Crews who work through winter in half-built halls, barns and workshops need strong heat within minutes, in places with mains power but no heating. They need a wheeled kerosene forced air heater that one person can move over gravel and planks. Two people must be able to lift it over a sill, at worst with a full tank. The places it heats are kept open to fresh air. It will meet dust, damp, frost and rough handling.

The user fills it, plugs it in, sets a room temperature and leaves it to hold that temperature. It must shut off by itself if the flame is lost or it overheats. A lamp or small tool should be able to run from it, even when the heater is switched off. Its extension cord, spare fuse and instructions should travel with it.

The maker is a sheet-metal and moulding shop that assembles by hand. Its tube bender carries one bending radius at a time.

| Need | Target or limit |
|---|---|
| Yearly volume | 40,000 |
| Heat | at least 50 kW |
| Running time on one filling | at least 7 h |
| Length x width x height | at most 1,150 x 750 x 700 mm |
| Mass, empty | at most 35 kg |
| Lift needed to wheel it, tank full | at most 300 N |
| Supply | 120 V, 60 Hz, NEMA 5-15 |
| Current at the plug, with a 5 A accessory | at most 12 A |
| Closed storage | at least 75 x 75 x 30 mm |
| Extension cord carried | 5 m, 8 mm thick |
| Fan guarding at the inlet | out of reach of an 80 mm finger |

# The design

**What 50 kW asks for**

1. **Fuel and weight.** I rate the burner at 55 kW for some margin. Kerosene holds about 37 MJ/L, so it burns 55 kW / 37 MJ/L = 5.4 L/h, and 7 hours need 38 L. I choose a 47 L tank. Full, it adds 47 x 0.8 = 38 kg to a 31.6 kg heater, so the worst weight is about 680 N.

2. **Burn in the airstream.** A heat exchanger with a flue would keep the fumes out. At 30 W/m²K and a mean difference of 500 K it needs 50,000 / (30 x 500) = 3.3 m². In 0.8 mm steel that is 21 kg of the 35 allowed. The places are ventilated, so the flame heats the air directly.

**Where 47 litres go**

3. **A flat tank under the barrel.** A 236 mm round tank in line with the 858 mm barrel would need another 870 mm for 38 L, far over the length limit. A flat tank, 846 x 420 mm and 143 mm deep, keeps the fuel low. Its two drawn halves are 1 mm DC01, seam welded at a 30 mm flange.

4. **The flange is the chassis.** A separate ring of tube around it would add about 1.8 kg. Handles and wheel frame bolt to the flange instead. Two saddles on the tank carry the barrel, and the wiring lies between them.

**Lifting and spraying the fuel**

5. **Air draws the fuel up.** A pressure nozzle at 7 bar would need a hole of about 0.3 mm for 5.4 L/h, which site dirt soon blocks. My siphon nozzle has a 1 mm fuel jet. The lift from a nearly empty tank is 280 mm, or 2.2 kPa. When the air stops, the fuel stops, so no valve is needed.

6. **A vane pump at 0.59 bar.** It displaces 13.5 cm³ a turn, or 46 L/min at 3,450 rpm. The 2.25 mm² ring round the nozzle's tip passes about 33 L/min. A spring-loaded ball bleeds off the rest. The rotor is self-lubricating bronze, the vanes bakelite, the ring sintered steel. The ring is set 0.07 mm from the rotor with a feeler gauge and locked by two screws of its own.

7. **One motor for fan and pump.** Two motors would allow fuel without air if the fan's motor failed. One 250 W motor with a shaft at both ends rules that out. The 220 mm fan should move about 0.23 m³/s, which leaves 55,000 / (0.23 x 1.2 x 1,005) = 200 K warmer.

**Keeping the flame off the red paint**

8. **Chamber, shield, shell.** The 180 mm chamber is 430 stainless and may reach 600 °C. A 0.6 mm galvanised shield stands midway to the shell, with 13.3 mm of moving air on each side. Because the gaps match, one Z-shaped stay serves both, ten times. The rear inner stays are screwed and the front ones slide, since the chamber grows about 1.4 mm more than the shield between them.

9. **A shell in two halves.** A rolled tube would save the side flanges, but motor, pump and hoses would have to go in through its ends. The upper half lifts off after eight M4 screws.

**Moving 69 kg over gravel**

10. **Two air-tyred wheels and a foot.** Two more wheels and an axle, less the foot, would bring the mass to about 34.9 kg, and the heater could roll away. With two wheels the front handle takes (370 N x 0.29 m + 310 N x 0.25 m) / 0.83 m = 220 N.

11. **Tube of 19 x 1.5 mm in S355, all bent at 38 mm.** At 300 N each leg of the front handle sees 150 N x 252 mm at its front bolt hole. There the section modulus is about 210 mm³, so the stress is 180 MPa. When two people carry the heater full, the rear handle takes about 390 N.

**Mains, flame and fingers**

12. **Controls.** A board behind the control cover compares room sensor and knob. A photocell looks at the flame through an air hole, and a 90 °C cut-out stands on a bracket 20 mm behind the chamber's rear plate. No two of the board's six headers are alike. Only their end ways have contacts, so a misplaced plug closes no circuit.

13. **Accessory outlet.** It branches off ahead of switch and fuse, so it works with the heater off and leaves the board's 8 A fuse to the heater.

14. **Inlet guard.** Its slots are 10 mm wide. An 80 x 44 mm opening gives access to the pressure gauge and adjusting screw. The fan lies over 200 mm behind.

**Making**

- Tank halves and shells: pressed. The tank has 3 degree walls and 20 mm edges; the upper shell's ribs are 2.4 mm high, three times its sheet, and open along the pull.
- Saddles, covers, brackets, stays: progressive dies, with inner bend radii of one thickness.
- Chamber tube and heat shield: rolled and welded. Rear plate and nose cone: drawn.
- Burner head and pump end cover: cast A380 with draft; threads are cut afterwards.
- Pump ring, rotor and fan hub: sintered; ring bore and rotor are ground.
- Fan: pressed from 2 mm 5052, with six like blades for balance.
- Guard, knob, caps, drawer, cord wraps, filter cover: injection moulded.
- Filters and gaskets: cut with steel-rule dies.
- Bought: motor, capacitor, wheels, gauges, ignitor, spark plug, switch, outlet, sensors, hoses, fasteners.

**Assembly**

1. Weld neck, saddles, board posts and drawer housing to the tank top; weld on the bottom; test and coat.
2. Fit drain plug and its cap, fuel gauge, fuel filter and filler cap.
3. Fit ignitor and cord, then screw the lower shell to the saddles.
4. Build chamber, shield and burner as one unit and screw it into the shell.
5. Build pump and fan on the motor and screw it to its bracket.
6. Connect hoses and leads; fit board, covers, knob and drawer.
7. Fit guard and upper shell; fire and set the air pressure.
8. Bolt on handles and frame with eight M5 bolts; add axle, wheels and cord wraps.

**Check against the brief**

| Target | Verdict |
|---|---|
| 50 kW | To be tested; rated 55 kW |
| 7 h | Met: about 4 L stay below the tops of the strainer's windows, 43 / 5.4 = 8 h |
| Size | Met: 1,014 x 675 x 618 mm, over cord wraps and hub caps |
| 35 kg | Met: 31.6 kg |
| 300 N lift | Met by the sum: about 220 N |
| Two people lift it full | To be tested: about 290 N in front, 390 N behind |
| 120 V, NEMA 5-15 | Met: 5-15P plug, 120 V 60 Hz motor, 120 V ignitor |
| 12 A | To be tested: motor about 3.6 A, ignitor 0.2 A, accessory 5 A, together 8.8 A |
| Storage | Met: about 83 x 85 x 38 mm clear |
| 5 m cord | Met: six turns of about 1 m hold 6 m, but across the inlet |
| Finger | Met: the fan is over 200 mm in, the finger 80 mm long |
| Shut-off on lost flame or overheating | To be tested |
| Heat within minutes, held at the set temperature | To be tested |
| Damp and frost | Not shown: board and outlet need a spray test, the burner a cold start |
| 40,000 a year | Not shown: hand assembly times must be worked out |

**Weak spots I accept, must test or must change**

- Only the building's breaker protects the accessory outlet. A large tool could overload the heater's 10 A cord, so the outlet needs a 5 A resettable breaker of its own.
- The upper shell may reach about 95 °C, too hot to hold. Like other barrel heaters it stays bare, but it needs a lasting hot-surface warning on top.
- A wound cord crosses the inlet and must come off before running. Someone will forget it and plug the heater's short cord into another extension. Six turns, stacked two high above and below the wraps' posts, then hide 2 x 16 x 206 = 6,600 mm² of the 236 mm inlet's 43,700, or 15 %, from about 40 mm behind the guard. The wraps can stay, but the heater must be tried with the cord wound.
- Only four of the eight bolts pass through the wheel frame. Its legs see about 230 N x 127 mm / 210 mm³ = 140 MPa when wheeled full, before jolts. Jolts of 2.6 times that load would reach the steel's 355 MPa. I must measure them, work out the tank's flange at the bolts for them, and thicken the tube if they come near.
- The fan's blades are estimated to ring near 150 Hz. That is above the motor's 120 Hz pulsation but only about 13 % below three times running speed, so the running fan must be measured and its arms made wider or narrower if they resonate.
- The pressure gauge screws into plastic, so its thread needs a tightening and leak test; the cap gasket's foam must prove itself against kerosene, and the intake filter's foam against site dust.
- The front saddle's margin over rough ground, the wheel bearings' play and the hub caps' grip need trials.

The model that follows still lacks the outlet's breaker, the shell's warning, and the board's fuse and control circuit. I won't release it until all are in.

design.py (build123d, millimetres) builds the pieces and their assembly, and ends with product, the parts list, where each made piece names the folder of its shop programs. Its other words: bodies: what moves as one, the first standing still; joins: how the copies of a body hold; joints: a tree, each at 0 in the pose drawn; followers: pushed along until they touch; rolls: how it runs on the floor; springs: their two ends; cables: drawn only; order: each copy with the way it comes from, and how far; show: about six seconds of the product at work; along: threaded on before the wire is fixed; in_place: wound, tied or threaded where it sits; limbs: a latch, tab or flap that bends as part of its piece; carries: the load of its use; yearly: how many are made in a year; spec: the ratings, loads, sizes and flows of such a product; turn: leaves its place by turning. Part 1 of 3:

FILE: design.py
"""Wheeled kerosene forced air heater, 55 kW. x = 0 is the barrel's inlet end; the hot air leaves at -x."""
from functools import cache
from math import cos, radians, sin, sqrt, tan

from build123d import *


UP = (Align.CENTER, Align.CENTER, Align.MIN)
DOWN = (Align.CENTER, Align.CENTER, Align.MAX)
SIDES = (-1, 1)  # the control side, the far side
CUT = Mode.SUBTRACT
SHEET, STRIP, PLATE = 0.8, 1.2, 1.5  # shells and covers, saddles, motor bracket
PILOT, CLEAR, CLEAR_M4, CLEAR_M5 = 3.2, 5, 4.5, 5.5  # holes for ST4.2, M4 and M5 screws
LOCK_M4, LOCK_M5 = (8, 4.3, 0.5), (10, 5.3, 0.6)  # serrated lock washers DIN 6798 A, pressed flat: outside, bore, thickness

# Tank
TANK_T, SEAM_Z, TOP_Z, FLOOR_Z = 1, 224, 285, 142
TANK_X, TANK_L, TANK_W, TANK_R, TANK_FLANGE = -379, 846, 420, 58, 30
TANK_DRAFT, TANK_EDGE_R, TANK_ROOT_R = 3, 20, 5
TOP_SLOPE, FLOOR_SLOPE = (-720, 10), (-670, 12)  # where each half starts to fall toward the front, and its angle
PANEL_X, PANEL_NOSE, PANEL_SPINE, PANEL_H = -508, -712, 44, 2.5  # raised stiffening panel
FINGER_PITCH, FINGER_W, FINGER_L = 78, 44, 190
CAP_AT, LEVEL_AT, LEVEL_HOLE = (-497, -155), (-588, -153), 30
DRAIN_AT, DRAIN_HOLE = (-20, 0), 14
FILTER_BAYONET, CAP_BAYONET = (8.3, 11, 4, 0.8), (17.5, 20, 12, 3)  # radius of the hole and over the lugs, a lug's width and ramp
KEY_W, PICKUP_L, DRAIN_BORE = 2, 127, 7
PICKUP_R, PICKUP_FLANGE = 15.5, (0.2, 4)  # the flange, and its lower and upper face
DETENT_Y, DETENT_H, DETENT_CREST, DETENT_FLANK, DETENT_NOTCH = 1.7, 0.6, 0.8, 35, 4.4  # a tooth on each lug of the cap, and its notch in the tank's top
NECK_D, NECK_BORE, NECK_H, NECK_T = 52, 43, 15.5, 1
CAP_D, CAP_SKIRT, CAP_ROOF, CAP_TOP, CAP_FLUTES, CAP_BORE, GASKET_T = 59, 3, 19.5, 21.8, 10, 52.6, 6
GASKET_SQUEEZE = NECK_H + GASKET_T - CAP_ROOF  # 2 mm, twice the scatter of neck, cap and sheet; the gasket is drawn free, into both faces

# Barrel
AXIS_Z, SHELL_R, BARREL_L, NOSE_L, NOSE_IN = 428, 118, 858, 20, 7
SEAM_W, SEAM_LOW_W, LIP_H, SEAM_R = 24, 21, 9, 1.6
SEAM_SCREWS, SEAM_SCREW_Y, CLIP_T = (-70, -305, -540, -775), 130, 0.5
RIB_X, RIB_PITCH, RIB_ARCS = -386, 45, (64, 64, 64, 64, 64, 64, 59, 49, 39, 29)  # half angles, from the rear
RIB_R, RIB_H = 7, 2.4
GUARD_IN, GUARD_OUT, GUARD_WALL, SLAT_PITCH, SLAT_T, SLAT_DEPTH, GUARD_RINGS = 14, 2, 2.5, 14, 4, 5, (44, 86)
GUARD_R = SHELL_R - SHEET - 0.2
OVAL_Y, OVAL_L, OVAL_H = -45, 80, 44
LUGS, LUG_W, LUG_T = ((0, 1), (-30, -1), (30, -1)), 10, 3  # the guard's lugs: y, and up or down
LUG_SLOT = (LUG_T + 0.8, LUG_W + 1)

# Control bay
BAY_X, BAY_Y, BAY_H, COVER_LIP = (-386, -40), 162, 94, 51
EAR_L, EAR_HOLE, EAR_W, SADDLE_ANGLE, COVER_SCREWS = 15, 9, 16, 30, (16, 78)
KNOB_X, KNOB_Z, KNOB_D, KNOB_H = -259, 337, 38, 16
LAMP_AT, DISPLAY_AT, DIGIT = (0, 32), (29, 27), (9, 13)  # from the knob
SWITCH_AT, SWITCH_CUT = (-68, 339), (22, 28.5)
CORD_AT, CORD_HOLE, PLUG_X = (-106, 319), (14, 12.6), 50
SENSOR_AT, IGNITOR_AT, IGNITOR_EARS = (106, 319), (125, 330), 32
SADDLE_EARTH, COVER_EARTH, SHELL_EARTH = (60, 300), (-110, 300), (-55, 25)  # earth studs: y and z; x and z; x and angle from the seam
OUTLET_AT, OUTLET_CUT, FLAP_UP, FLAP_ROOT = (-90, 328), 24, 26, 18
DRAWER_X, DRAWER_W, DRAWER_H, DRAWER_D, DRAWER_PLAY, DRAWER_DRAFT, MAGNET_DOWN = -230, 90, 40, 90, 0.8, 0.6, 14  # the play leaves room for the paint and for the nylon to swell
BOARD_Y, BOARD_T, BOARD_X, BOARD_H = -143, 1.6, (-30, 130), (-40, 39)  # face of the board; its edges from the knob
POST_X, POST_HOLES, POST_W, POST_T, STANDOFF_L = (-24, 124), (-33, 32), 24, 2.5, 8

# Cart
TUBE_D, TUBE_WALL, TUBE_R, TUBE_Y = 19, 1.5, 38, 228
HANDLE_Z, FRAME_Z = SEAM_Z + TANK_T + TUBE_D / 2, SEAM_Z - TANK_T - TUBE_D / 2
WHEEL_D, WHEEL_W, WHEEL_Y, AXLE_X, AXLE_D, HUB_IN, HUB_OUT, HUB_END, HUB_BORE = 254, 60, 295, -88, 12, 30, 18, 40, 30
AXLE_L, AXLE_THREAD, AXLE_RELIEF, RELIEF_W = 2 * (WHEEL_Y + HUB_OUT + 0.2), 13.5, 7.8, 3  # between the shoulders; M10 ends
AXLE_HOLE = 13  # room for the paint and for the twist of the bent frame's legs
LONG_BOLTS, SHORT_BOLTS, BACKING = (-537, -215), (-664, -75), (56, 20, 3)
REAR_LEAN, WRAP_UP, WRAP_L, WRAP_W, WRAP_REACH, WRAP_HOLES = 81, 256, 59, 20, 52, 21

# Combustion chamber and burner
CHAMBER_R, CHAMBER_X, CHAMBER_L, PLATE_RIM, THROAT_D = 90, -380, 410, 12, 70
BURNER_X = CHAMBER_X - PLATE_RIM + STRIP  # rear face of the rear plate
CONE_RIM, CONE_H, CONE_WINDOWS, LAP_PLAY = 14, 40, 8, 0.1
SHIELD_R, SHIELD_T, SHIELD_L = 103.9, 0.6, 455  # midway between chamber and shell, so that one stay fits both gaps
STAY_X, STAY_ANGLE, STAY_W, INNER_STAYS = (-450, -750), 60, 14, (0, 120, 240)
VANES, VANE_ROOT, VANE_L, VANE_SWIRL, HEAD_H, HEAD_T, HEAD_R, BOSS_ALONG = 6, 36, 48, 35, 24, 3, 42, 18
AIR_HOLE_R, AIR_HOLE_AT, AIR_HOLE_D = 64, 46, 12
EYE_AT, EYE_TILT, EYE_BACK = 286, 40, 38
HOLDER_D, HOLDER_END, HOLDER_BORE, SEAT_Z, PAD_R = 20, 62, 12.5, 47.5, 12.5
AIR_PORT, FUEL_PORT, PORT_ANGLE = 38, 55, -50
PLUG_Y, PLUG_SCREW_Y, PLUG_BOSS, SPARK_GAP, SPARK_Y, SPARK_REACH = 19, 33, 7, 3.5, 10.5, 33  # the spark lies 30 degrees off the spray's axis
NOZZLE_Z = HEAD_H - HEAD_T  # the nozzle's hexagon seats here
NOZZLE_BORE, ORIFICE_D, STEM_D, STEM_COLLAR, STEM_STOP, STEM_END, STEM_HOLE_R = 9, 2.4, 5, (-3, 2), 13, 28, 3.2
SLEEVE_L, SEAL_SPRING_L = 5, 8.5
LIMIT_AT, LIMIT_R, LIMIT_RISE = 110, 66, 20  # on the rear plate, over its top air hole
FILTER_AT = (BURNER_X + FUEL_PORT, -110)
HOSE_GROMMETS = ((BURNER_X + FUEL_PORT, PORT_ANGLE), (-215, -33))  # x, and angle from the bottom
WIRE_GROMMETS = ((-320, 50), (-80, 45))

# Motor, fan and air pump
MOTOR_X, MOTOR_D, MOTOR_L, SHAFT_D, SHAFT_FLAT, SHAFT_OUT = -92, 104, 110, 12, 5, 46
FOOT_X, FOOT_Y, FOOT_T, BRIDGE_L, WING_ANGLE, BRIDGE_WEB, CLINCH_HOLE = 28, 62, 3, 90, 66, 12, 6.4
BRIDGE_X, BRIDGE_Z = MOTOR_X - MOTOR_L / 2, AXIS_Z - MOTOR_D / 2 + 0.5 - FOOT_T - PLATE
CAPACITOR_AT = (80, AXIS_Z - 25)
FAN_R, FAN_T, FAN_BLADES, FAN_PITCH, FAN_DISC, FAN_NECK, BLADE_ROOT, BLADE_W = 110, 2, 6, 28, 30, 22, 52, 68  # the blades ring near 150 Hz, over the motor's 115 and 120
HUB_D, HUB_L, HUB_FLANGE_D, HUB_FLANGE, RIVET_R, GRUB_Z = 24, 16, 46, 3, 17, 10
RIVET_ANGLES = [k * 360 / FAN_BLADES for k in range(FAN_BLADES)]  # a rivet at the root of each arm
FAN_X = MOTOR_X - MOTOR_L - SHAFT_OUT + FAN_T
PUMP_R, PUMP_BORE, PUMP_W, PUMP_SCREW_R, ROTOR_D, ROTOR_GAP, SIDE_GAP = 50, 64, 14, 41, 58, 0.07, 0.03
ECCENTRIC = (PUMP_BORE - ROTOR_D) / 2 - ROTOR_GAP  # 13.5 cm3 a turn, 46 L/min
RING_SINK_D, RING_SINK = 8, 5  # the ring is set to the gap with a feeler gauge and locked by two sunk screws before the cover goes on
SLOT_W, SLOT_ROOT, BLADE_T, BLADE_L = 5, 12, 4.8, 16.5
LOBE_X, LOBE_R, DIVIDER_X, PORT_X, PORT_SIZE = -68, 21, 17, 30, (26, 6)
END_FLOOR, END_H, END_WALL, FELT_T, RUBBER_T, RUBBER_FITTED, END_BOSS, COLLAR_D = 4, 16, 3, 3, 3, 2.3, 11.4, 6.4
LID_SCREWS = [(-83, 0), *[(x, side * y) for x, y in ((-43, 28), (13.5, 41.5)) for side in SIDES]]
FELT_LAP = 4  # the output filter is bonded under the gasket by this much, all round
LID_POSTS = [(x, side * y) for x, y in ((-48, 12), (-22, 20), (2, 22)) for side in SIDES]
LID_H, LID_WALL, GAUGE_Y, GAUGE_BOSS, RELIEF_BOSS = 12.5, 2.5, -39, 22, 40
BALL_D, BALL_SEAT, RELIEF_SPRING_D, RELIEF_WIRE, RELIEF_L, ADJUSTER_L = 7, 5, 6.5, 0.5, 12, 8
END_X = MOTOR_X + PUMP_W
LID_X = END_X + END_H + RUBBER_FITTED
BALL_X = LID_X + LID_H + sqrt(BALL_D**2 - BALL_SEAT**2) / 2
RELIEF_X = BALL_X + sqrt(BALL_D**2 - (RELIEF_SPRING_D - 2 * RELIEF_WIRE) ** 2) / 2


def polar(r, angle, start=(0, 0)):
    return start[0] + r * cos(radians(angle)), start[1] + r * sin(radians(angle))


def facing(origin, z_dir, x_dir=None):
    return Plane(origin=origin, x_dir=x_dir, z_dir=z_dir).location


def aft(x, y=0, z=AXIS_Z):
    """z to the rear, y up."""
    return facing((x, y, z), (1, 0, 0), (0, 1, 0))


def fore(x, y=0, z=AXIS_Z):
    """z to the front, y up."""
    return facing((x, y, z), (-1, 0, 0), (0, -1, 0))


def outward(side, x, y, z):
    """z away from the heater's middle plane, y up."""
    return facing((x, side * y, z), (0, side, 0), (-side, 0, 0))


def radial(x, angle, r, z=AXIS_Z):
    """z away from the barrel's axis, at an angle from the bottom; x along the barrel."""
    way = Vector(0, sin(radians(angle)), -cos(radians(angle)))
    return facing(Vector(x, 0, z) + way * r, way, (1, 0, 0))


def spot(place, *at):
    return (place * Pos(*at)).position


FLIP = Rot(180, 0, 0)


def bend(sheet, at, way, width, angle, t):
    """Sheet-metal bend of inside radius t that leaves the sheet at a point, heading way; gives the plane beyond it."""
    start, rise = sheet.location * Pos(*at) * Rot(0, 0, way - 90), 2 * t if angle > 0 else -t
    pivot = Plane(start * Pos(0, 0, rise))
    revolve(start * Pos(0, 0, t / 2) * Face.make_rect(width, t, Plane.XZ), Axis(pivot.origin, pivot.x_dir * angle), abs(angle))
    return Plane(pivot.location * Rot(angle, 0, 0) * Pos(0, 0, -rise))


def flange(sheet, at, way, width, angle, t, leg, holes=(), corner=2):
    """A bend and a plain flange with holes (x, y, d)."""
    leaf = bend(sheet, at, way, width, angle, t)
    with BuildSketch(leaf) as outline:
        Rectangle(width, leg, align=(Align.CENTER, Align.MIN))
        if corner:
            fillet(outline.vertices().group_by(Axis.Y)[-1], corner)
        for x, y, d in holes:
            with Locations((x, y)):
                Circle(d / 2, mode=CUT)
    extrude(outline.sketch, t, dir=leaf.z_dir)
    return leaf


def turned(*points):
    """A solid of revolution about z, from (r, z) corners; a third number rounds the corner."""
    with BuildPart() as part:
        with BuildSketch(Plane.XZ) as section:
            Polygon(*[p[:2] for p in points], align=None)
            for r, z, radius in (p for p in points if len(p) == 3):
                fillet(section.vertices().sort_by_distance((r, z, 0))[0], radius)
        revolve(axis=Axis.Z)
    return part.part


def ring(outer, bore, high):
    return turned((bore / 2, 0), (outer / 2, 0), (outer / 2, high), (bore / 2, high))


def drafted(d, z0, z1, draft=1):
    """A pin or boss of diameter d at z0 that tapers toward z1."""
    return turned((0, z0), (d / 2, z0), (d / 2 - abs(z1 - z0) * tan(radians(draft)), z1), (0, z1))


def piped(corners, d, wall, radius):
    with BuildPart() as part:
        with BuildLine() as path:
            FilletPolyline(*corners, radius=radius)
        with BuildSketch(Plane(corners[0], z_dir=Vector(corners[1]) - Vector(corners[0]))):
            Circle(d / 2)
            if wall:
                Circle(d / 2 - wall, mode=CUT)
        sweep(path=path.wire())
    return part.part


# ---- Tank ----

BOLTS = [(x, side * TUBE_Y) for x in LONG_BOLTS + SHORT_BOLTS for side in SIDES]


@cache
def tank_form(depth, slope, t):
    """All that lies under the skin of a tank half, t inside its outer face."""
    with BuildPart() as form:
        with BuildSketch():
            with Locations((TANK_X, 0)):
                RectangleRounded(TANK_L - 2 * t, TANK_W - 2 * t, TANK_R - t)
        extrude(amount=depth - t, taper=TANK_DRAFT)
        with Locations(Location((slope[0], 0, depth - t), (0, -slope[1], 0))):
            Box(TANK_L, 2 * TANK_W, depth, align=UP, mode=CUT)
        fillet(form.edges().filter_by(Axis.Y).sort_by_distance((slope[0], 0, depth))[0], 100 - t)
        fillet([e for e in form.edges() if e.bounding_box().min.Z > 1 and abs(e.center().Y) + abs(e.center().X - slope[0]) > 15], TANK_EDGE_R - t)
        with Locations((TANK_X, 0, TANK_T - t)):
            Box(TANK_L + 4 * TANK_FLANGE, TANK_W + 4 * TANK_FLANGE, 20, align=DOWN)
        fillet(form.faces().filter_by(Plane.XY).sort_by(Axis.Z)[1].inner_wires()[0].edges(), TANK_ROOT_R + t)
    return form.part


@cache
def tank_top_form(t):
    with BuildPart() as form:
        add(tank_form(TOP_Z - SEAM_Z, TOP_SLOPE, t))
        with BuildSketch(Plane.XY.offset(TOP_Z - SEAM_Z - t)) as panel:
            with Locations(((PANEL_X + PANEL_NOSE) / 2, 0)):
                Rectangle(PANEL_X - PANEL_NOSE - t, PANEL_SPINE - t)
            with Locations(*[(PANEL_X - k * FINGER_PITCH, 0) for k in range(3)]):
                Rectangle(FINGER_W - t, FINGER_L - t)
            fillet(panel.vertices(), 8)
        extrude(amount=PANEL_H, taper=50)
    return form.part


def tank_floor_form(t):
    return tank_form(SEAM_Z - FLOOR_Z, FLOOR_SLOPE, t)


def tank_half(form):
    with BuildPart() as half:
        add(form(0))
        add(form(TANK_T), mode=CUT)
        with BuildSketch(Plane.XY.offset(-1)):
            with Locations((TANK_X, 0)):
                RectangleRounded(TANK_L + 2 * TANK_FLANGE, TANK_W + 2 * TANK_FLANGE, TANK_R + TANK_FLANGE)
            with Locations(*BOLTS):
                Circle(CLEAR_M5 / 2, mode=CUT)
        extrude(amount=100, mode=Mode.INTERSECT)
    return half.part


def bayonet_hole(r, reach, wide, ramp):
    """Two notches pass the lugs; the two keys run a quarter turn in the sectors beside them."""
    with BuildSketch() as hole:
        Circle(r + 1.7)
        with PolarLocations(0, 2):
            with Locations((0, wide / 2 + 0.2 - KEY_W)):
                Rectangle(reach, reach + wide, align=(Align.MAX, Align.MAX), mode=CUT)
        Circle(r)
        Rectangle(wide + 1, 2 * reach + 1)
    return hole.sketch


def cap_hole():
    with BuildSketch() as hole:
        add(bayonet_hole(*CAP_BAYONET))
        with PolarLocations(0, 2), Locations((0, DETENT_Y)):  # the gasket lifts the lugs' teeth into these notches
            Rectangle(CAP_BAYONET[1] + 0.5, DETENT_NOTCH, align=(Align.MIN, Align.CENTER))
    return hole.sketch


def bayonet_lugs(r, reach, wide, ramp, top):
    """As locked, clockwise: the lugs have climbed under the tank's top on their ramps, and the keys stand against the notches' edges."""
    low, run = -TANK_T - max(3, wide / 3), wide * 0.6
    with BuildPart() as lugs:
        with BuildSketch(Plane.YZ.offset(r - 2)):
            Polygon((wide / 2, low), (wide / 2, -TANK_T), (run - wide / 2, -TANK_T), (-wide / 2, -TANK_T - ramp), (-wide / 2, low), align=None)
        extrude(amount=reach + 2 - r)
        with BuildSketch(Plane.XY.offset(-2 * TANK_T)):
            with Locations((wide / 2 + 0.35, r - 2)):
                Rectangle(KEY_W, sqrt((r + 1.4) ** 2 - (wide / 2 + 0.4) ** 2) - r + 2, align=(Align.MAX, Align.MIN))
        extrude(amount=top + 2 * TANK_T, taper=-0.6)
    return [lugs.part, Rot(0, 0, 180) * lugs.part]


def make_tank_top():
    with BuildPart() as top:
        add(tank_half(tank_top_form))
        with BuildSketch():
            with Locations(LEVEL_AT):
                Circle(LEVEL_HOLE / 2)
            add([Pos(*CAP_AT) * cap_hole(), Pos(*FILTER_AT) * bayonet_hole(*FILTER_BAYONET)])
        extrude(amount=100, mode=CUT)
    return top.part


def make_tank_bottom():
    with BuildPart() as bottom:
        add(tank_half(tank_floor_form))
        with Locations(DRAIN_AT):
            Cylinder(DRAIN_HOLE / 2, 100, align=UP, mode=CUT)
    return bottom.part


def neck_form(t, past=0):
    r = NECK_D / 2 - t
    return turned((0, -past), (r, -past), (r, NECK_H - t, 3.5 - t), (0, NECK_H - t))


def make_filler_neck():  # a drawn collar; the cap's gasket seals on its crown
    with BuildPart() as neck:
        add(neck_form(0))
        add(neck_form(NECK_T), mode=CUT)
        Hole(NECK_BORE / 2)
    return neck.part


def make_fuel_cap():  # its spigot locks in the tank's top by a quarter turn
    r, bore, (hole, reach, wide, ramp) = CAP_D / 2, CAP_BORE / 2, CAP_BAYONET
    spigot = [(hole - 2.3, CAP_ROOF), (hole - 2.05, -5), (hole - 0.35, -5), (hole - 0.1, CAP_ROOF)]
    with BuildPart() as cap:
        add(turned((bore + 0.2, CAP_SKIRT), (r, CAP_SKIRT), (r - 0.4, CAP_TOP - 2), (r - 4.5, CAP_TOP), (0, CAP_TOP), (0, CAP_ROOF), *spigot, (bore, CAP_ROOF)))
        with PolarLocations(r + 14.4, CAP_FLUTES):
            add(drafted(32, CAP_TOP, CAP_SKIRT), mode=CUT)
        add(bayonet_lugs(*CAP_BAYONET, CAP_ROOF))
        with BuildSketch(Plane.YZ.offset(hole - 1.5)):  # the ramp runs on over a tooth; to turn back, the cap must go down against its gasket
            crest, back = DETENT_H - TANK_T, DETENT_Y + DETENT_CREST
            Polygon((-wide / 2, -TANK_T - ramp), (back + DETENT_H / tan(radians(DETENT_FLANK)), -TANK_T), (back, crest), (DETENT_Y, crest), align=None)
        tooth = extrude(amount=reach + 1.5 - hole)
        add(Rot(0, 0, 180) * tooth)
        with BuildSketch(Plane.XY.offset(CAP_SKIRT)):  # ribs over the lugs, where no core could be drawn
            with PolarLocations(hole - 1.8, 2):
                Rectangle(reach + 1.8 - hole, wide, align=(Align.MIN, Align.CENTER))
        extrude(amount=CAP_ROOF - CAP_SKIRT, taper=-0.6)
        Cylinder(0.75, CAP_TOP, align=UP, mode=CUT)  # vent
    return cap.part


def make_cap_gasket():  # seal and spring: squeezed by a third, it presses with about 40 N; cut oversize, so that it stays in the cap
    return ring(CAP_BORE + 1, 41.2, GASKET_T)


def make_drain_plug():  # hollow head, sealing shank and a pull tab that lies along the floor
    r, bore = DRAIN_HOLE / 2 + 0.45, DRAIN_BORE / 2
    with BuildPart() as plug:
        add(turned((bore, -5), (6, -5), (6.5, -3), (12, -3), (12, 0), (r, 0), (r, TANK_T), (r + 1, TANK_T), (r - 1.6, 9), (0, 9), (0, 6.5), (bore, 6.5)))
        with BuildSketch():
            with Locations((22, 0)):
                RectangleRounded(28, 14, 3)
        extrude(amount=-3)
        with Locations((32, 0, -3)):  # bead for finger and thumb
            Sphere(2.9)
    return plug.part


def make_drain_cap():  # pushed into the plug's bore, it keeps the head from folding
    r = DRAIN_BORE / 2 + 0.3
    return turned((0, 11), (r - 1, 11), (r - 0.1, 9), (r, 0), (9, 0), (8.9, -1.6), (r - 1.5, -1.6), (r - 1.7, 9), (0, 9))


def make_fuel_pickup():  # barb, flange, bayonet lugs and stem of the fuel filter
    with BuildPart() as pickup:
        under, top = PICKUP_FLANGE
        barb = [(1.35, 19), (1.95, 19), (2.4, 14), (2.3, 13), (2.4, top + 0.4)]  # it stretches the hose by a fifth; its low ridge strips from the mould, so it has no seam
        seat = [(PICKUP_R, top), (PICKUP_R - 0.05, 1.6), (12, 1.5), (11.95, under)]  # for the O-ring; one unbroken ring of the mould forms it
        head = [*seat, (8, 0.1), (8, -4), (5.5, -5)]
        bead = [(r, z - PICKUP_L) for r, z in ((5.5, 5), (6, 4.5), (5.5, 2), (5.5, 0), (4.4, 0))]  # the strainer snaps over it
        add(turned(*barb, *head, *bead, (3, 1.5), (1.25, 1.5), (1.2, top)))
        add(bayonet_lugs(*FILTER_BAYONET, under))
        with BuildSketch(Plane.XY.offset(top)):  # wings to turn it by
            with GridLocations(20, 0, 2, 1):
                Rectangle(8, 2.4)
        extrude(amount=8, taper=1)
    return pickup.part

# ---- Barrel ----


def shell_section(x, r, t):
    with BuildSketch(Plane.YZ.offset(x)) as section:
        Circle(r - t)
        split(bisect_by=Plane.XZ, keep=Keep.BOTTOM)
        with Locations((0, SHEET - t)):
            Rectangle(2 * (SHELL_R + SEAM_W - t), 30 - t, align=(Align.CENTER, Align.MAX))
        level = section.vertices().filter_by(lambda v: abs(v.Y - SHEET + t) < 0.01).sort_by(Axis.X)
        fillet(level[1:3], SEAM_R + t)
        fillet([level[0], level[3]], SEAM_R + SHEET - t)
    return section.sketch


@cache
def shell_form(t, past=0):
    """All that lies under the skin of a plain shell half, t inside its outer face, and past its ends."""
    with BuildPart() as form:
        extrude(shell_section(past, SHELL_R, t), NOSE_L - BARREL_L - past)
        loft([shell_section(NOSE_L - BARREL_L, SHELL_R, t), shell_section(-BARREL_L - past, SHELL_R - NOSE_IN * (1 + past / NOSE_L), t)], ruled=True)
    return form.part


@cache
def upper_shell_form(t, past=0):
    with BuildPart() as form:
        add(shell_form(t, past))
        for k, arc in enumerate(RIB_ARCS):
            fade = RIB_H / (1 - cos(radians(arc)))  # a rib lies off centre and fades out, where a round end would lock in the die
            centre = Pos(RIB_X - k * RIB_PITCH, 0, fade)
            section = centre * Rot(-arc - 15, 0, 0) * Pos(0, 0, SHELL_R + RIB_H - RIB_R - fade) * Face(Wire.make_circle(RIB_R - t, Plane((0, 0, 0), (0, 0, -1), (0, 1, 0))))
            revolve(section, Axis(centre.position, (1, 0, 0)), 2 * arc + 30)
    return form.part


def shell_plan(width):
    """Half of a shell's trimmed outline: the seam flange ends in a mitre behind the nose."""
    nose, edge = NOSE_L - BARREL_L, SHELL_R + SEAM_R
    return [(0, SHELL_R + width), (nose + width - SEAM_R, SHELL_R + width), (nose, edge), (-BARREL_L, edge - NOSE_IN)]


def shell_half(form, width, up):
    with BuildPart() as half:
        add(form(0))
        add(form(SHEET), mode=CUT)
        with BuildSketch(Plane.XY.offset(SHEET - LIP_H)):
            Polygon(*shell_plan(width), *[(x, -y) for x, y in shell_plan(width)[::-1]], align=None)
            with Locations(*[(x, side * SEAM_SCREW_Y) for x in SEAM_SCREWS for side in SIDES]):
                Circle(CLEAR / 2, mode=CUT)
            with Locations(*[(LUG_T / 2 - GUARD_IN, y) for y, way in LUGS if way == up]):
                Rectangle(*LUG_SLOT, mode=CUT)
        extrude(amount=2 * SHELL_R, dir=(0, 0, 1), mode=Mode.INTERSECT)
    return half.part


def make_upper_shell():
    return shell_half(upper_shell_form, SEAM_W + 1, 1)


SADDLE_HOLES = [(x, side * SADDLE_ANGLE) for x in (BAY_X[0] + EAR_HOLE, BAY_X[1] - EAR_HOLE) for side in SIDES]
STAY_HOLES = [(x, side * STAY_ANGLE) for x in STAY_X for side in SIDES]
AIR_GROMMET = (BURNER_X + AIR_PORT, PORT_ANGLE)
SHELL_HOLES = [*[(*at, CLEAR) for at in SADDLE_HOLES + STAY_HOLES], *[(*at, 12) for at in (*HOSE_GROMMETS, AIR_GROMMET)], *[(*at, 20) for at in WIRE_GROMMETS]]


def make_lower_shell():
    with BuildPart() as shell:
        add(FLIP * shell_half(shell_form, SEAM_LOW_W, -1))
        for x, angle, d in SHELL_HOLES:
            with Locations(radial(x, angle, SHELL_R, 0)):
                Cylinder(d / 2, 10, mode=CUT)
    return shell.part


def make_fan_guard():
    r, back = GUARD_R, GUARD_OUT - SLAT_DEPTH
    with BuildPart() as grille:
        with BuildSketch(Plane.YZ):
            with Locations((0, (GUARD_OUT + back) / 2)), GridLocations(SLAT_PITCH, 0, 16, 1):
                Trapezoid(SLAT_T, SLAT_DEPTH, 87, rotation=180)
        extrude(amount=r, both=True)
        with BuildSketch(Plane.XZ):  # upright rib
            with Locations((0, (GUARD_OUT + back) / 2)):
                Trapezoid(GUARD_WALL, SLAT_DEPTH, 88, rotation=180)
        extrude(amount=r, both=True)
        for k in GUARD_RINGS:
            add(turned((k - 1, back), (k + 1, back), (k + 1.2, GUARD_OUT), (k - 1.2, GUARD_OUT)))
        for grow, taper, mode in ((5, 2, Mode.ADD), (0, -2, CUT)):  # opening for the gauge and the adjusting screw
            with BuildSketch(Plane.XY.offset(GUARD_OUT)):
                with Locations((OVAL_Y, 0)):
                    SlotOverall(OVAL_L + grow, OVAL_H + grow)
            extrude(amount=-SLAT_DEPTH, taper=taper, mode=mode)
        Cylinder(r - 1.5, 20, mode=Mode.INTERSECT)
    with BuildPart() as guard:
        add(drafted(2 * r, -GUARD_IN, GUARD_OUT))
        with Locations(*[(y, way * sqrt(r * r - y * y), -GUARD_IN) for y, way in LUGS]):
            Box(LUG_W, 7, LUG_T, align=UP)
        add(drafted(2 * (r - GUARD_WALL), -GUARD_IN, GUARD_OUT), mode=CUT)
        add(grille.part)
    return guard.part


# ---- Control bay ----


def saddle(holes, cord=False):
    """x across the heater, y up from the tank, z into the bay."""
    t, half, high, centre = STRIP, BAY_Y - SHEET - 2 * STRIP, BAY_H - 3, (0, AXIS_Z - TOP_Z)
    ears = [side * SADDLE_ANGLE - 90 for side in SIDES]
    with BuildPart() as part:
        with BuildSketch():
            with Locations((0, 2 * t)):
                Rectangle(2 * half, high - 2 * t, align=(Align.CENTER, Align.MIN))
            with Locations(centre):
                Circle(SHELL_R + 0.3, mode=CUT)
            for angle in ears:
                with Locations(polar(SHELL_R, angle, centre)):
                    Rectangle(10, EAR_W + 6, angle, mode=CUT)  # bend relief
                with Locations(polar(SHELL_R + 2 * t + 2, angle, centre)):
                    Rectangle(4, EAR_W, angle)
            for x, z, d in holes:
                with Locations((x, z - TOP_Z)):
                    Circle(d / 2, mode=CUT)
        extrude(amount=t)
        if cord:
            with BuildSketch():
                with Locations((-CORD_AT[0], CORD_AT[1] - TOP_Z)):
                    Circle(CORD_HOLE[0] / 2)
                    Rectangle(*CORD_HOLE, mode=Mode.INTERSECT)
            extrude(amount=t, mode=CUT)
        for angle in ears:
            flange(Plane.XY, polar(SHELL_R + 2 * t, angle, centre), angle + 180, EAR_W, 90, t, EAR_L - 2 * t, [(0, EAR_HOLE - 2 * t, PILOT)])
        middle = sum(COVER_SCREWS) / 2
        for side in SIDES:
            flange(Plane.XY, (side * half, middle), 90 - 90 * side, 2 * (high - middle) - 4, 90, t, EAR_L - 2 * t, [(z - middle, EAR_HOLE - 2 * t, PILOT) for z in COVER_SCREWS])
        flange(Plane.XY, (0, 2 * t), -90, 2 * (half - 18), 90, t, EAR_L - 2 * t)  # foot, projection welded to the tank
    return part.part


def make_front_saddle():
    return saddle([(IGNITOR_AT[0], IGNITOR_AT[1] + side * IGNITOR_EARS, CLEAR_M4) for side in SIDES])


def make_rear_saddle():
    return saddle([(-SENSOR_AT[0], SENSOR_AT[1], 8)], cord=True)


COVER_HOLES = [(x, TOP_Z + z) for x in (BAY_X[0] + EAR_HOLE, BAY_X[1] - EAR_HOLE) for z in COVER_SCREWS]


def side_cover(side, rounds, windows):
    """x along the heater (reversed on the far side), y up, z outward; the inner face is z = 0."""
    top, middle, long = TOP_Z + BAY_H - 2 * SHEET, -side * sum(BAY_X) / 2, BAY_X[1] - BAY_X[0]
    with BuildPart() as cover:
        with BuildSketch() as face:
            with Locations((middle, top)):
                Rectangle(long, top - TOP_Z - 0.3, align=(Align.CENTER, Align.MAX))
            fillet(face.vertices().group_by(Axis.Y)[0], 2)
            for x, z, d in [*rounds, *[(*at, CLEAR) for at in COVER_HOLES]]:
                with Locations((-side * x, z)):
                    Circle(d / 2, mode=CUT)
            for x, z, w, h in windows:
                with Locations((-side * x, z)):
                    RectangleRounded(w, h, 0.4, mode=CUT)
        extrude(amount=SHEET)
        flange(Plane.XY, (middle, top), 90, long, -90, SHEET, COVER_LIP)
    return cover.part


def make_control_cover():
    digits = [(KNOB_X + DISPLAY_AT[0] + side * (DIGIT[0] / 2 + 1), KNOB_Z + DISPLAY_AT[1], *DIGIT) for side in SIDES]
    return side_cover(-1, [(KNOB_X, KNOB_Z, 13), (KNOB_X + LAMP_AT[0], KNOB_Z + LAMP_AT[1], 11.6)], [(*SWITCH_AT, *SWITCH_CUT), *digits])


def make_left_cover():
    return side_cover(1, [(OUTLET_AT[0], OUTLET_AT[1] + FLAP_UP, CLEAR_M4)], [(*OUTLET_AT, OUTLET_CUT, OUTLET_CUT), (DRAWER_X, TOP_Z, DRAWER_W + 3, 2 * (DRAWER_H + 1.5))])


def make_display_window():
    with BuildPart() as window:
        with BuildSketch():
            RectangleRounded(32, 21, 2)
        extrude(amount=1)
    return window.part


def splines(d):
    """The 18 teeth of a knurled potentiometer shaft."""
    return [polar(d / 2 - 0.3 * (k % 2), 10 * k) for k in range(36)]


def make_knob():
    r = KNOB_D / 2
    with BuildPart() as knob:
        add(turned((r - 2.5, 0), (r, 0), (r - 0.1, 4), (r - 1.5, 4.5), (r - 2, KNOB_H, 3), (0, KNOB_H), (0, KNOB_H - 2.2), (r - 4.2, KNOB_H - 2.2, 1), (r - 3.8, 2.5)))
        add(drafted(10, KNOB_H - 2, -2))
        with BuildSketch(Plane.XY.offset(-2)):  # seat for a 6 mm split shaft with 18 teeth, whose halves spring against it
            Polygon(*splines(6.04), align=None)
        extrude(amount=7, taper=0.5, mode=CUT)
        add(drafted(4.4, 5, KNOB_H - 2.2), mode=CUT)
        with Locations((0, r - 10, KNOB_H)):  # pointer
            Box(1.2, 9, 0.5, align=DOWN, mode=CUT)
    return knob.part


def make_board_post():  # z = 0 is the face away from the board
    with BuildPart() as post:
        with BuildSketch() as face:
            with Locations((0, TOP_Z - KNOB_Z + 2 * POST_T)):
                Rectangle(POST_W, KNOB_Z - TOP_Z - 2 * POST_T + BOARD_H[1], align=(Align.CENTER, Align.MIN))
            fillet(face.vertices().group_by(Axis.Y)[-1], 3)
            with Locations(*[(0, y) for y in POST_HOLES]):
                Circle(2.1, mode=CUT)
        extrude(amount=POST_T)
        flange(Plane.XY, (0, TOP_Z - KNOB_Z + 2 * POST_T), -90, POST_W, -90, POST_T, 16)
    return post.part


POT_PINS = [(x, -7.5, 1) for x in (-2.5, 0, 2.5)] + [(x, 0, 1.8) for x in (-4.8, 4.8)]
# The leads plug into headers on the board's back: each header's middle from the knob, and its ways
# No two are alike, and only the end ways have pins and contacts, so a plug on a wrong header closes no circuit
MAINS_PITCH, SENSOR_PITCH = 3.96, 2.5  # JST VH, JST XH
MAINS_HEADERS = {"Mains": (103, 32, 4), "Switch": (100.5, 2, 5), "Motor": (95.5, -13, 7), "Ignitor": (97.5, -34, 6)}
SENSOR_HEADERS = {"Photocell": (24, -34, 2), "Sensor": (38, -34, 3)}
HEADERS = {**MAINS_HEADERS, **SENSOR_HEADERS}
PIN_SPAN = {name: (ways - 1) * (MAINS_PITCH if name in MAINS_HEADERS else SENSOR_PITCH) for name, (x, y, ways) in HEADERS.items()}
MAINS_PLUG_H, SENSOR_PLUG_H = 16.5, 9.8
FUSE_AT = (112, 16.75)


def make_circuit_board():
    with BuildPart() as board:
        with BuildSketch():
            with Locations((sum(BOARD_X) / 2, sum(BOARD_H) / 2)):
                Rectangle(BOARD_X[1] - BOARD_X[0], BOARD_H[1] - BOARD_H[0])
            pins = [(x + side * PIN_SPAN[name] / 2, y, 1.7 if name in MAINS_HEADERS else 1) for name, (x, y, ways) in HEADERS.items() for side in SIDES]
            for x, y, d in [*POT_PINS, (*FUSE_AT, 2.7), *pins, *[(x, y, 3.2) for x in POST_X for y in POST_HOLES]]:
                with Locations((x, y)):
                    Circle(d / 2, mode=CUT)
        extrude(amount=BOARD_T)
    return board.part


DRAWER_BACK = Pos(0, 2 - DRAWER_D, DRAWER_H) * Rot(DRAWER_DRAFT - 90, 0, 0)  # z into the drawer, y down its back wall
MAGNET = DRAWER_BACK * Pos(0, MAGNET_DOWN, 1.2)


def make_drawer():  # y = 0 is the cover's face
    with BuildPart() as drawer:
        with BuildSketch(Plane.XY.offset(DRAWER_H)):
            with Locations((0, 2 - DRAWER_D / 2)):
                RectangleRounded(DRAWER_W, DRAWER_D, 3)
        extrude(amount=-DRAWER_H, taper=DRAWER_DRAFT)
        with Locations((0, 1, DRAWER_H - 2)):  # grip
            Box(DRAWER_W + 10, 11, 2, align=(Align.CENTER, Align.MIN, Align.MIN))
        with BuildSketch(Plane.XY.offset(DRAWER_H)):
            with Locations((0, 2 - DRAWER_D / 2)):
                RectangleRounded(DRAWER_W - 4, DRAWER_D - 4, 1.5)
        extrude(amount=2 - DRAWER_H, taper=DRAWER_DRAFT, mode=CUT)
        with BuildSketch(Plane(MAGNET)):  # seat for the magnet, which pulls it shut against the housing's back
            with Locations((0, -MAGNET_DOWN / 2)):
                SlotCenterToCenter(MAGNET_DOWN, 15.4, 90)
        extrude(amount=3, mode=CUT)
    return drawer.part


HOUSING_H, HOUSING_D = DRAWER_H + 1 + SHEET, DRAWER_D - 3 - SHEET


def make_drawer_housing():  # guides the drawer and shuts it off from the live parts
    """z down from its roof, x outward."""
    t, half = SHEET, DRAWER_W / 2 + DRAWER_PLAY - SHEET
    with BuildPart() as housing:
        Box(HOUSING_D - t, 2 * half, t, align=UP)
        for side in SIDES:
            wall = flange(Plane.XY, (0, side * half), 90 * side, HOUSING_D - t, 90, t, HOUSING_H - 4 * t, corner=0)
            flange(wall, (0, HOUSING_H - 4 * t), 90, HOUSING_D - t, -90, t, 10)  # foot, projection welded to the tank
        flange(Plane.XY, ((t - HOUSING_D) / 2, 0), 180, 2 * half - 18, 90, t, HOUSING_H - 2 * t - 0.5)
    return housing.part


def make_socket_cover():  # a soft cap on a strap, stretched over the outlet's rim
    with BuildPart() as cover:
        with BuildSketch():
            RectangleRounded(32, 32, 3)
        extrude(amount=5, taper=2)
        with BuildSketch():
            with Locations((0, FLAP_UP - 5)):
                SlotOverall(22, 12, 90)
            with Locations((0, FLAP_UP)):
                Circle(CLEAR_M4 / 2, mode=CUT)
        extrude(amount=2)
        Box(27.6, 27.6, 3, align=UP, mode=CUT)
    return cover.part


# ---- Cart ----


def hoop(*corners):
    """The corners of a tube that is the same on both sides, from those of one side (x, z)."""
    return [(x, -TUBE_Y, z) for x, z in corners] + [(x, TUBE_Y, z) for x, z in corners[::-1]]


FRONT_KNEE, REAR_KNEE = (-690, HANDLE_Z), (-8, HANDLE_Z)
FRONT_ELBOW = polar(257, 139.5, FRONT_KNEE)
FRONT_HANDLE = hoop((-522, HANDLE_Z), FRONT_KNEE, FRONT_ELBOW, polar(209, 98.5, FRONT_ELBOW))
REAR_HANDLE = hoop((-234, HANDLE_Z), REAR_KNEE, polar(367, REAR_LEAN, REAR_KNEE))
FOOT_KNEE = (-629, FRAME_Z)
WHEEL_FRAME = hoop(polar(16, -45, (AXLE_X, WHEEL_D / 2)), (AXLE_X - FRAME_Z + WHEEL_D / 2, FRAME_Z), FOOT_KNEE, polar((FRAME_Z - TUBE_D / 2) / sin(radians(82)), -98, FOOT_KNEE))
WRAP_X, WRAP_Z = polar(WRAP_UP, REAR_LEAN, REAR_KNEE)
WRAPS = [Location((WRAP_X, side * TUBE_Y, WRAP_Z), (0, 180 - REAR_LEAN, 0)) for side in SIDES]
WRAP_BOLTS = [place * Pos(end * WRAP_HOLES, 0) for place in WRAPS for end in SIDES]


def bolt_holes(xs, z):
    return [(Pos(x, side * TUBE_Y, z), CLEAR_M5) for x in xs for side in SIDES]


FRONT_HANDLE_HOLES = bolt_holes((LONG_BOLTS[0], SHORT_BOLTS[0]), HANDLE_Z)
REAR_HANDLE_HOLES = bolt_holes((LONG_BOLTS[1], SHORT_BOLTS[1]), HANDLE_Z) + [(place, CLEAR_M5) for place in WRAP_BOLTS]
WHEEL_FRAME_HOLES = bolt_holes(LONG_BOLTS, FRAME_Z) + [(outward(side, AXLE_X, TUBE_Y, WHEEL_D / 2), AXLE_HOLE) for side in SIDES]


def bent_tube(corners, holes):
    with BuildPart() as tube:
        add(piped(corners, TUBE_D, TUBE_WALL, TUBE_R))
        for place, d in holes:
            with Locations(place):
                Cylinder(d / 2, TUBE_D + 2, mode=CUT)
    return tube.part


def make_front_handle():
    return bent_tube(FRONT_HANDLE, FRONT_HANDLE_HOLES)


def make_rear_handle():
    return bent_tube(REAR_HANDLE, REAR_HANDLE_HOLES)


def make_wheel_frame():
    return bent_tube(WHEEL_FRAME, WHEEL_FRAME_HOLES)


def make_backing_strip():  # spreads a handle bolt's pull along the tank's flange
    with BuildPart() as strip:
        with BuildSketch():
            RectangleRounded(*BACKING[:2], 4)
            Circle(CLEAR_M5 / 2, mode=CUT)
        extrude(amount=BACKING[2])
    return strip.part


WRAP_SEAT, WRAP_HORN, WRAP_ACCESS = 12.5, 8, 10.4


def make_cord_wrap():
    """x along the handle's tube, z away from it."""
    with BuildPart() as wrap:
        with BuildSketch(Plane.XZ):
            with Locations((0, WRAP_SEAT - WRAP_HORN / 2), (0, WRAP_REACH - WRAP_HORN / 2)):  # cradle and horn
                RectangleRounded(WRAP_L, WRAP_HORN, 1)
        extrude(amount=WRAP_W / 2, both=True, taper=1)
        add(drafted(16, WRAP_REACH - WRAP_HORN + 1, WRAP_SEAT - 1, 0))
        with Locations(Rot(0, 90, 0)):
            Cylinder(TUBE_D / 2, WRAP_L + 2, mode=CUT)
        with BuildSketch(Plane.XY.offset(WRAP_REACH)):
            RectangleRounded(WRAP_L - 7, WRAP_W - 5, 2)
            with GridLocations(WRAP_HOLES, 0, 2, 1):  # cross ribs in the horn
                Rectangle(1.6, WRAP_W, mode=CUT)
        extrude(amount=2.5 - WRAP_HORN, taper=2, mode=CUT)
        add(drafted(11, WRAP_REACH, WRAP_SEAT), mode=CUT)
        with Locations(*[(end * WRAP_HOLES, 0) for end in SIDES]):
            Cylinder(CLEAR_M5 / 2, WRAP_SEAT + 1, align=UP, mode=CUT)
            add(drafted(WRAP_ACCESS, WRAP_REACH, WRAP_REACH - WRAP_HORN - 1), mode=CUT)  # the screwdriver passes here
    return wrap.part


def make_axle():  # bright bar, h9; M10 ends with a relief
    z, r = AXLE_L / 2, AXLE_D / 2
    end = [(r, z), (AXLE_RELIEF / 2, z), (AXLE_RELIEF / 2, z + RELIEF_W), (5, z + RELIEF_W), (5, z + AXLE_THREAD - 1), (4, z + AXLE_THREAD), (0, z + AXLE_THREAD)]
    return turned(*end, *[(r, -z) for r, z in end[::-1]])


BUSH_D, BUSH_BORE, BUSH_L = 16, 12.4, WHEEL_Y - HUB_IN - TUBE_Y - TUBE_D / 2


def make_axle_bush():
    return ring(BUSH_D, BUSH_BORE, BUSH_L)


def make_hub_cap():  # a bead on its soft skirt grips in the wheel's hub
    r = HUB_BORE / 2
    return turned((r - 1.4, -10), (r - 0.4, -10), (r + 0.4, -6), (r, -4), (r, 0), (r + 3, 0), (r + 2.9, 2.5, 1), (0, 2.5), (0, 1), (r - 1.6, 1))


# ---- Combustion chamber and burner ----

BURNER = aft(BURNER_X)
HEAD_BOSSES = [polar(BOSS_ALONG, angle + VANE_SWIRL, polar(VANE_ROOT, angle)) for angle in (0, 120, 240)]
HEAD_GATE = polar(VANE_L + 0.5, 60 + VANE_SWIRL, polar(VANE_ROOT, 60))
AIR_HOLES = [polar(AIR_HOLE_R, AIR_HOLE_AT + k * 360 / VANES) for k in range(VANES)]
PORTS = [facing((*polar(PAD_R - (z - 4.6 - HEAD_H) * tan(radians(1)), PORT_ANGLE - 90), z), (*polar(1, PORT_ANGLE - 90), 0)) for z in (AIR_PORT, FUEL_PORT)]


def make_chamber_tube():  # rolled, and butt welded along the top
    with BuildPart() as tube:
        add(ring(2 * CHAMBER_R, 2 * (CHAMBER_R - SHEET), CHAMBER_L))
    return tube.part


def make_heat_shield():
    with BuildPart() as shield:
        add(ring(2 * SHIELD_R, 2 * (SHIELD_R - SHIELD_T), SHIELD_L))
        with Locations(*[Rot(0, 0, angle) * Location((0, -SHIELD_R, CHAMBER_X - STAY_X[0]), (90, 0, 0)) for angle in INNER_STAYS]):
            Cylinder(CLEAR / 2, 10, mode=CUT)
    return shield.part


def rear_plate_form(t, past=0):
    r = CHAMBER_R - SHEET - LAP_PLAY - t
    return turned((0, t), (r, t, 5 - t), (r, PLATE_RIM + past), (0, PLATE_RIM + past))


def make_rear_plate():
    with BuildPart() as plate:
        add(rear_plate_form(0))
        add(rear_plate_form(STRIP), mode=CUT)
        Hole(THROAT_D / 2)
        with Locations(*AIR_HOLES):
            Hole(AIR_HOLE_D / 2)
        with Locations(*HEAD_BOSSES):
            Hole(PILOT / 2)
    return plate.part


def nose_cone_form(t, past=0):
    r = CHAMBER_R + LAP_PLAY + SHEET - t
    mouth = r + (CONE_RIM + past) * tan(radians(1.5))  # the rim flares, to start over the tube
    return turned((0, -CONE_RIM - past), (mouth, -CONE_RIM - past), (r, 4 - t * 0.6, 5 - t), (12, CONE_H - t, 12 - t), (0, CONE_H - t))


CONE_WINDOW, CONE_WINDOW_R = ((54, 5), (83, 4), (83, 41), (54, 40)), 4  # corners as radius and angle


def make_nose_cone():
    with BuildPart() as cone:
        add(nose_cone_form(0))
        add(nose_cone_form(SHEET), mode=CUT)
        with BuildSketch() as windows:
            with PolarLocations(0, CONE_WINDOWS):
                Polygon(*[polar(*corner) for corner in CONE_WINDOW], align=None)
            fillet(windows.vertices(), CONE_WINDOW_R)
        extrude(amount=CONE_H, mode=CUT)
    return cone.part

def zed(width, foot, rise, top, holes):
    """A Z bracket with its foot on z = 0 and its top face at rise; the middle of the top lies over the origin."""
    t = STRIP
    knee = (0, t - top / 2 - 4 * t)
    with BuildPart() as bracket:
        with BuildSketch() as face:
            with Locations(knee):
                Rectangle(width, foot, align=(Align.CENTER, Align.MAX))
            fillet(face.vertices().group_by(Axis.Y)[0], 2)
        extrude(amount=t)
        web = flange(Plane.XY, knee, 90, width, 90, t, rise - 4 * t, corner=0)
        flange(web, (0, rise - 4 * t), 90, width, -90, t, top, [(x, y + top / 2, d) for x, y, d in holes])
    return bracket.part


def inside_shell(width):
    """How far from the axis a flat of this width lies in the shell."""
    return sqrt((SHELL_R - SHEET) ** 2 - (width / 2) ** 2)


def make_chamber_stay():  # between chamber and shield, and between shield and shell
    return zed(STAY_W, 14, sqrt((SHIELD_R - SHIELD_T) ** 2 - (STAY_W / 2) ** 2) - CHAMBER_R, 14, [(0, 0, PILOT)])


def make_photocell_bracket():
    """The origin is the middle of the air hole that the cell looks through; y points away from the burner."""
    t, tilt, wide, aside = STRIP, radians(EYE_TILT), 18, 8  # aside: from the line of sight to where the top leaf begins
    knee = (0, (2 * t * sin(tilt) - aside - 3 * t) / cos(tilt))
    long = EYE_BACK - 2 * t - (knee[1] * sin(tilt) + 2 * t * cos(tilt))
    with BuildPart() as bracket:
        with BuildSketch() as face:
            with Locations(knee):
                Rectangle(wide, 10, align=(Align.CENTER, Align.MAX))
            fillet(face.vertices().group_by(Axis.Y)[0], 2)
        extrude(amount=t)
        web = flange(Plane.XY, knee, 90, wide, 90 - EYE_TILT, t, long, corner=0)
        flange(web, (0, long), 90, wide, -90, t, 2 * aside, [(0, aside, 10)])
    return bracket.part


LIMIT_W, LIMIT_L, LIMIT_SCREWS = 20, 36, 12
LIMIT_EARTH = (-5, -LIMIT_L / 2 - 2 * STRIP, 12)  # the chamber's earth stud: on the bracket's web, in the fan's air, beside the foot's spot weld


def make_limit_bracket():  # the fan's air keeps it cool; with too little air the plate and the gas from the hole heat it
    return zed(LIMIT_W, 10, LIMIT_RISE, LIMIT_L, [(0, end * LIMIT_SCREWS, 2.2) for end in SIDES])


def make_burner_head(machined=True):
    with BuildPart() as head:
        with BuildSketch(Plane.XY.offset(HEAD_H)):
            with PolarLocations(VANE_ROOT, VANES), Locations(polar(VANE_L / 2, VANE_SWIRL)):
                SlotOverall(VANE_L, 3.4, VANE_SWIRL)
        extrude(amount=-HEAD_H, taper=1.5)
        with BuildSketch(Plane.XY.offset(HEAD_H)):  # the die is filled through this pad
            with Locations(HEAD_GATE):
                RectangleRounded(13, 5, 1, align=(Align.CENTER, Align.MAX))
        extrude(amount=-HEAD_T, taper=1.5)
        add(drafted(2 * HEAD_R, HEAD_H, NOZZLE_Z, 3))
        with Locations(*HEAD_BOSSES):
            add(drafted(11.5, HEAD_H, 0, 1.5))
            add(drafted(6.6, 0, HEAD_H, 2), mode=CUT)
        with Locations((0, PLUG_SCREW_Y)):
            add(drafted(8.6, HEAD_H, HEAD_H - PLUG_BOSS, 2))
            add(drafted(3.2, HEAD_H - PLUG_BOSS, HEAD_H, 2), mode=CUT)
        add(drafted(HOLDER_D, HEAD_H, HOLDER_END))
        with BuildSketch(Plane.XY.offset(HEAD_H)):  # rib for the two hose barbs
            with Locations(polar(PAD_R / 2, PORT_ANGLE - 90)):
                RectangleRounded(PAD_R, 10, 1, PORT_ANGLE - 90)
        extrude(amount=HOLDER_END - HEAD_H - 2, taper=1)
        add(drafted(HOLDER_BORE - 0.5, NOZZLE_Z, SEAT_Z, 1.5), mode=CUT)
        add(drafted(5.8, SEAT_Z, HOLDER_END - 4, 3), mode=CUT)
        with BuildSketch(Plane.XY.offset(HEAD_H)):  # window for the spark plug
            with Locations((0, PLUG_Y - 0.7)):
                RectangleRounded(19, 12.5, 1)
        extrude(amount=-HEAD_T, taper=-3, mode=CUT)
        if machined:
            add(turned((0, NOZZLE_Z), (HOLDER_BORE / 2, NOZZLE_Z), (HOLDER_BORE / 2, SEAT_Z), (0, SEAT_Z + 0.3 * HOLDER_BORE)), mode=CUT)  # the sleeve seals in the cone
            with Locations((0, 0, NOZZLE_Z)):
                Cylinder(7, 12, align=UP, mode=CUT)  # M14x1.5
            with Locations((0, PLUG_SCREW_Y, HEAD_H)):
                Cylinder(1.7, PLUG_BOSS, align=DOWN, mode=CUT)
            with Locations(*PORTS):
                Cylinder(2.5, 7, align=DOWN, mode=CUT)  # M5
                Cylinder(2.1, PAD_R - 1, align=DOWN, mode=CUT)
    return head.part


NOZZLE_HEX, NOZZLE_TIP, NOZZLE_END, NOZZLE_RELIEF, SWIRL_D, SWIRL_END = 16, -12, 10, 11.8, 8.5, -7.5
NOZZLE_FRONT = [(3.5, NOZZLE_TIP), (7, -7), (9.5, -7)]
NOZZLE_REAR = [(6, NOZZLE_END), (7, NOZZLE_END - 1), (7, RELIEF_W), (NOZZLE_RELIEF / 2, RELIEF_W), (NOZZLE_RELIEF / 2, 0), (9.5, 0)]


def make_nozzle_body():  # air leaves through the ring between its orifice and the stem's tip, and draws the fuel out
    r = NOZZLE_BORE / 2
    with BuildPart() as body:
        bore = [(r, NOZZLE_END), (r, STEM_COLLAR[0]), (SWIRL_D / 2, STEM_COLLAR[0]), (SWIRL_D / 2, SWIRL_END), (ORIFICE_D / 2, SWIRL_END - 0.3 * (SWIRL_D - ORIFICE_D)), (ORIFICE_D / 2, NOZZLE_TIP)]
        add(turned(*NOZZLE_FRONT, *NOZZLE_REAR[::-1], *bore))
        with BuildSketch():
            RegularPolygon(NOZZLE_HEX / 2, 6, major_radius=False)
        extrude(amount=NOZZLE_TIP, both=True, mode=Mode.INTERSECT)
    return body.part


STEM_FRONT = [(0.85, -11.8), (0.85, -8.5), (STEM_D / 2, -5.5), (STEM_D / 2, STEM_COLLAR[0]), (NOZZLE_BORE / 2 + 0.02, STEM_COLLAR[0]), (NOZZLE_BORE / 2 + 0.02, STEM_COLLAR[1])]
STEM_REAR = [(STEM_D / 2, STEM_END), (STEM_D / 2, STEM_STOP), (3.2, STEM_STOP), (3.2, STEM_STOP - 2), (STEM_D / 2, STEM_STOP - 2), (STEM_D / 2, STEM_COLLAR[1])]
STEM_BORE, STEM_BORE_END, JET_D, STEM_HOLE_D, SWIRL_ANGLE = 3, -4, 1, 1.2, 35
# Four slanted holes spin the air the way the burner's vanes do, and it opens the spray to a cone of about 70 degrees
SWIRL_HOLES = [Rot(0, 0, 90 * k) * Location((STEM_HOLE_R, 0, sum(STEM_COLLAR) / 2), (-SWIRL_ANGLE, 0, 0)) for k in range(4)]


def make_nozzle_stem():
    with BuildPart() as stem:
        add(turned((JET_D / 2, STEM_FRONT[0][1]), *STEM_FRONT, *STEM_REAR[::-1], (STEM_BORE / 2, STEM_END), (STEM_BORE / 2, STEM_BORE_END), (JET_D / 2, STEM_BORE_END - 0.6)))
        with Locations(*SWIRL_HOLES):
            Cylinder(STEM_HOLE_D / 2, 10, mode=CUT)
    return stem.part


SEAL_SPRING_D, SEAL_WIRE, SLEEVE_D, SLEEVE_BORE = 8.4, 0.9, 9, 4.6


def make_seal_spring():
    return ring(SEAL_SPRING_D, SEAL_SPRING_D - 2 * SEAL_WIRE, SEAL_SPRING_L)


def make_nozzle_sleeve():
    return ring(SLEEVE_D, SLEEVE_BORE, SLEEVE_L)


# ---- Motor mount, fan and air pump ----

MOTOR_FEET = [(x * FOOT_X, y * FOOT_Y) for x in SIDES for y in SIDES]
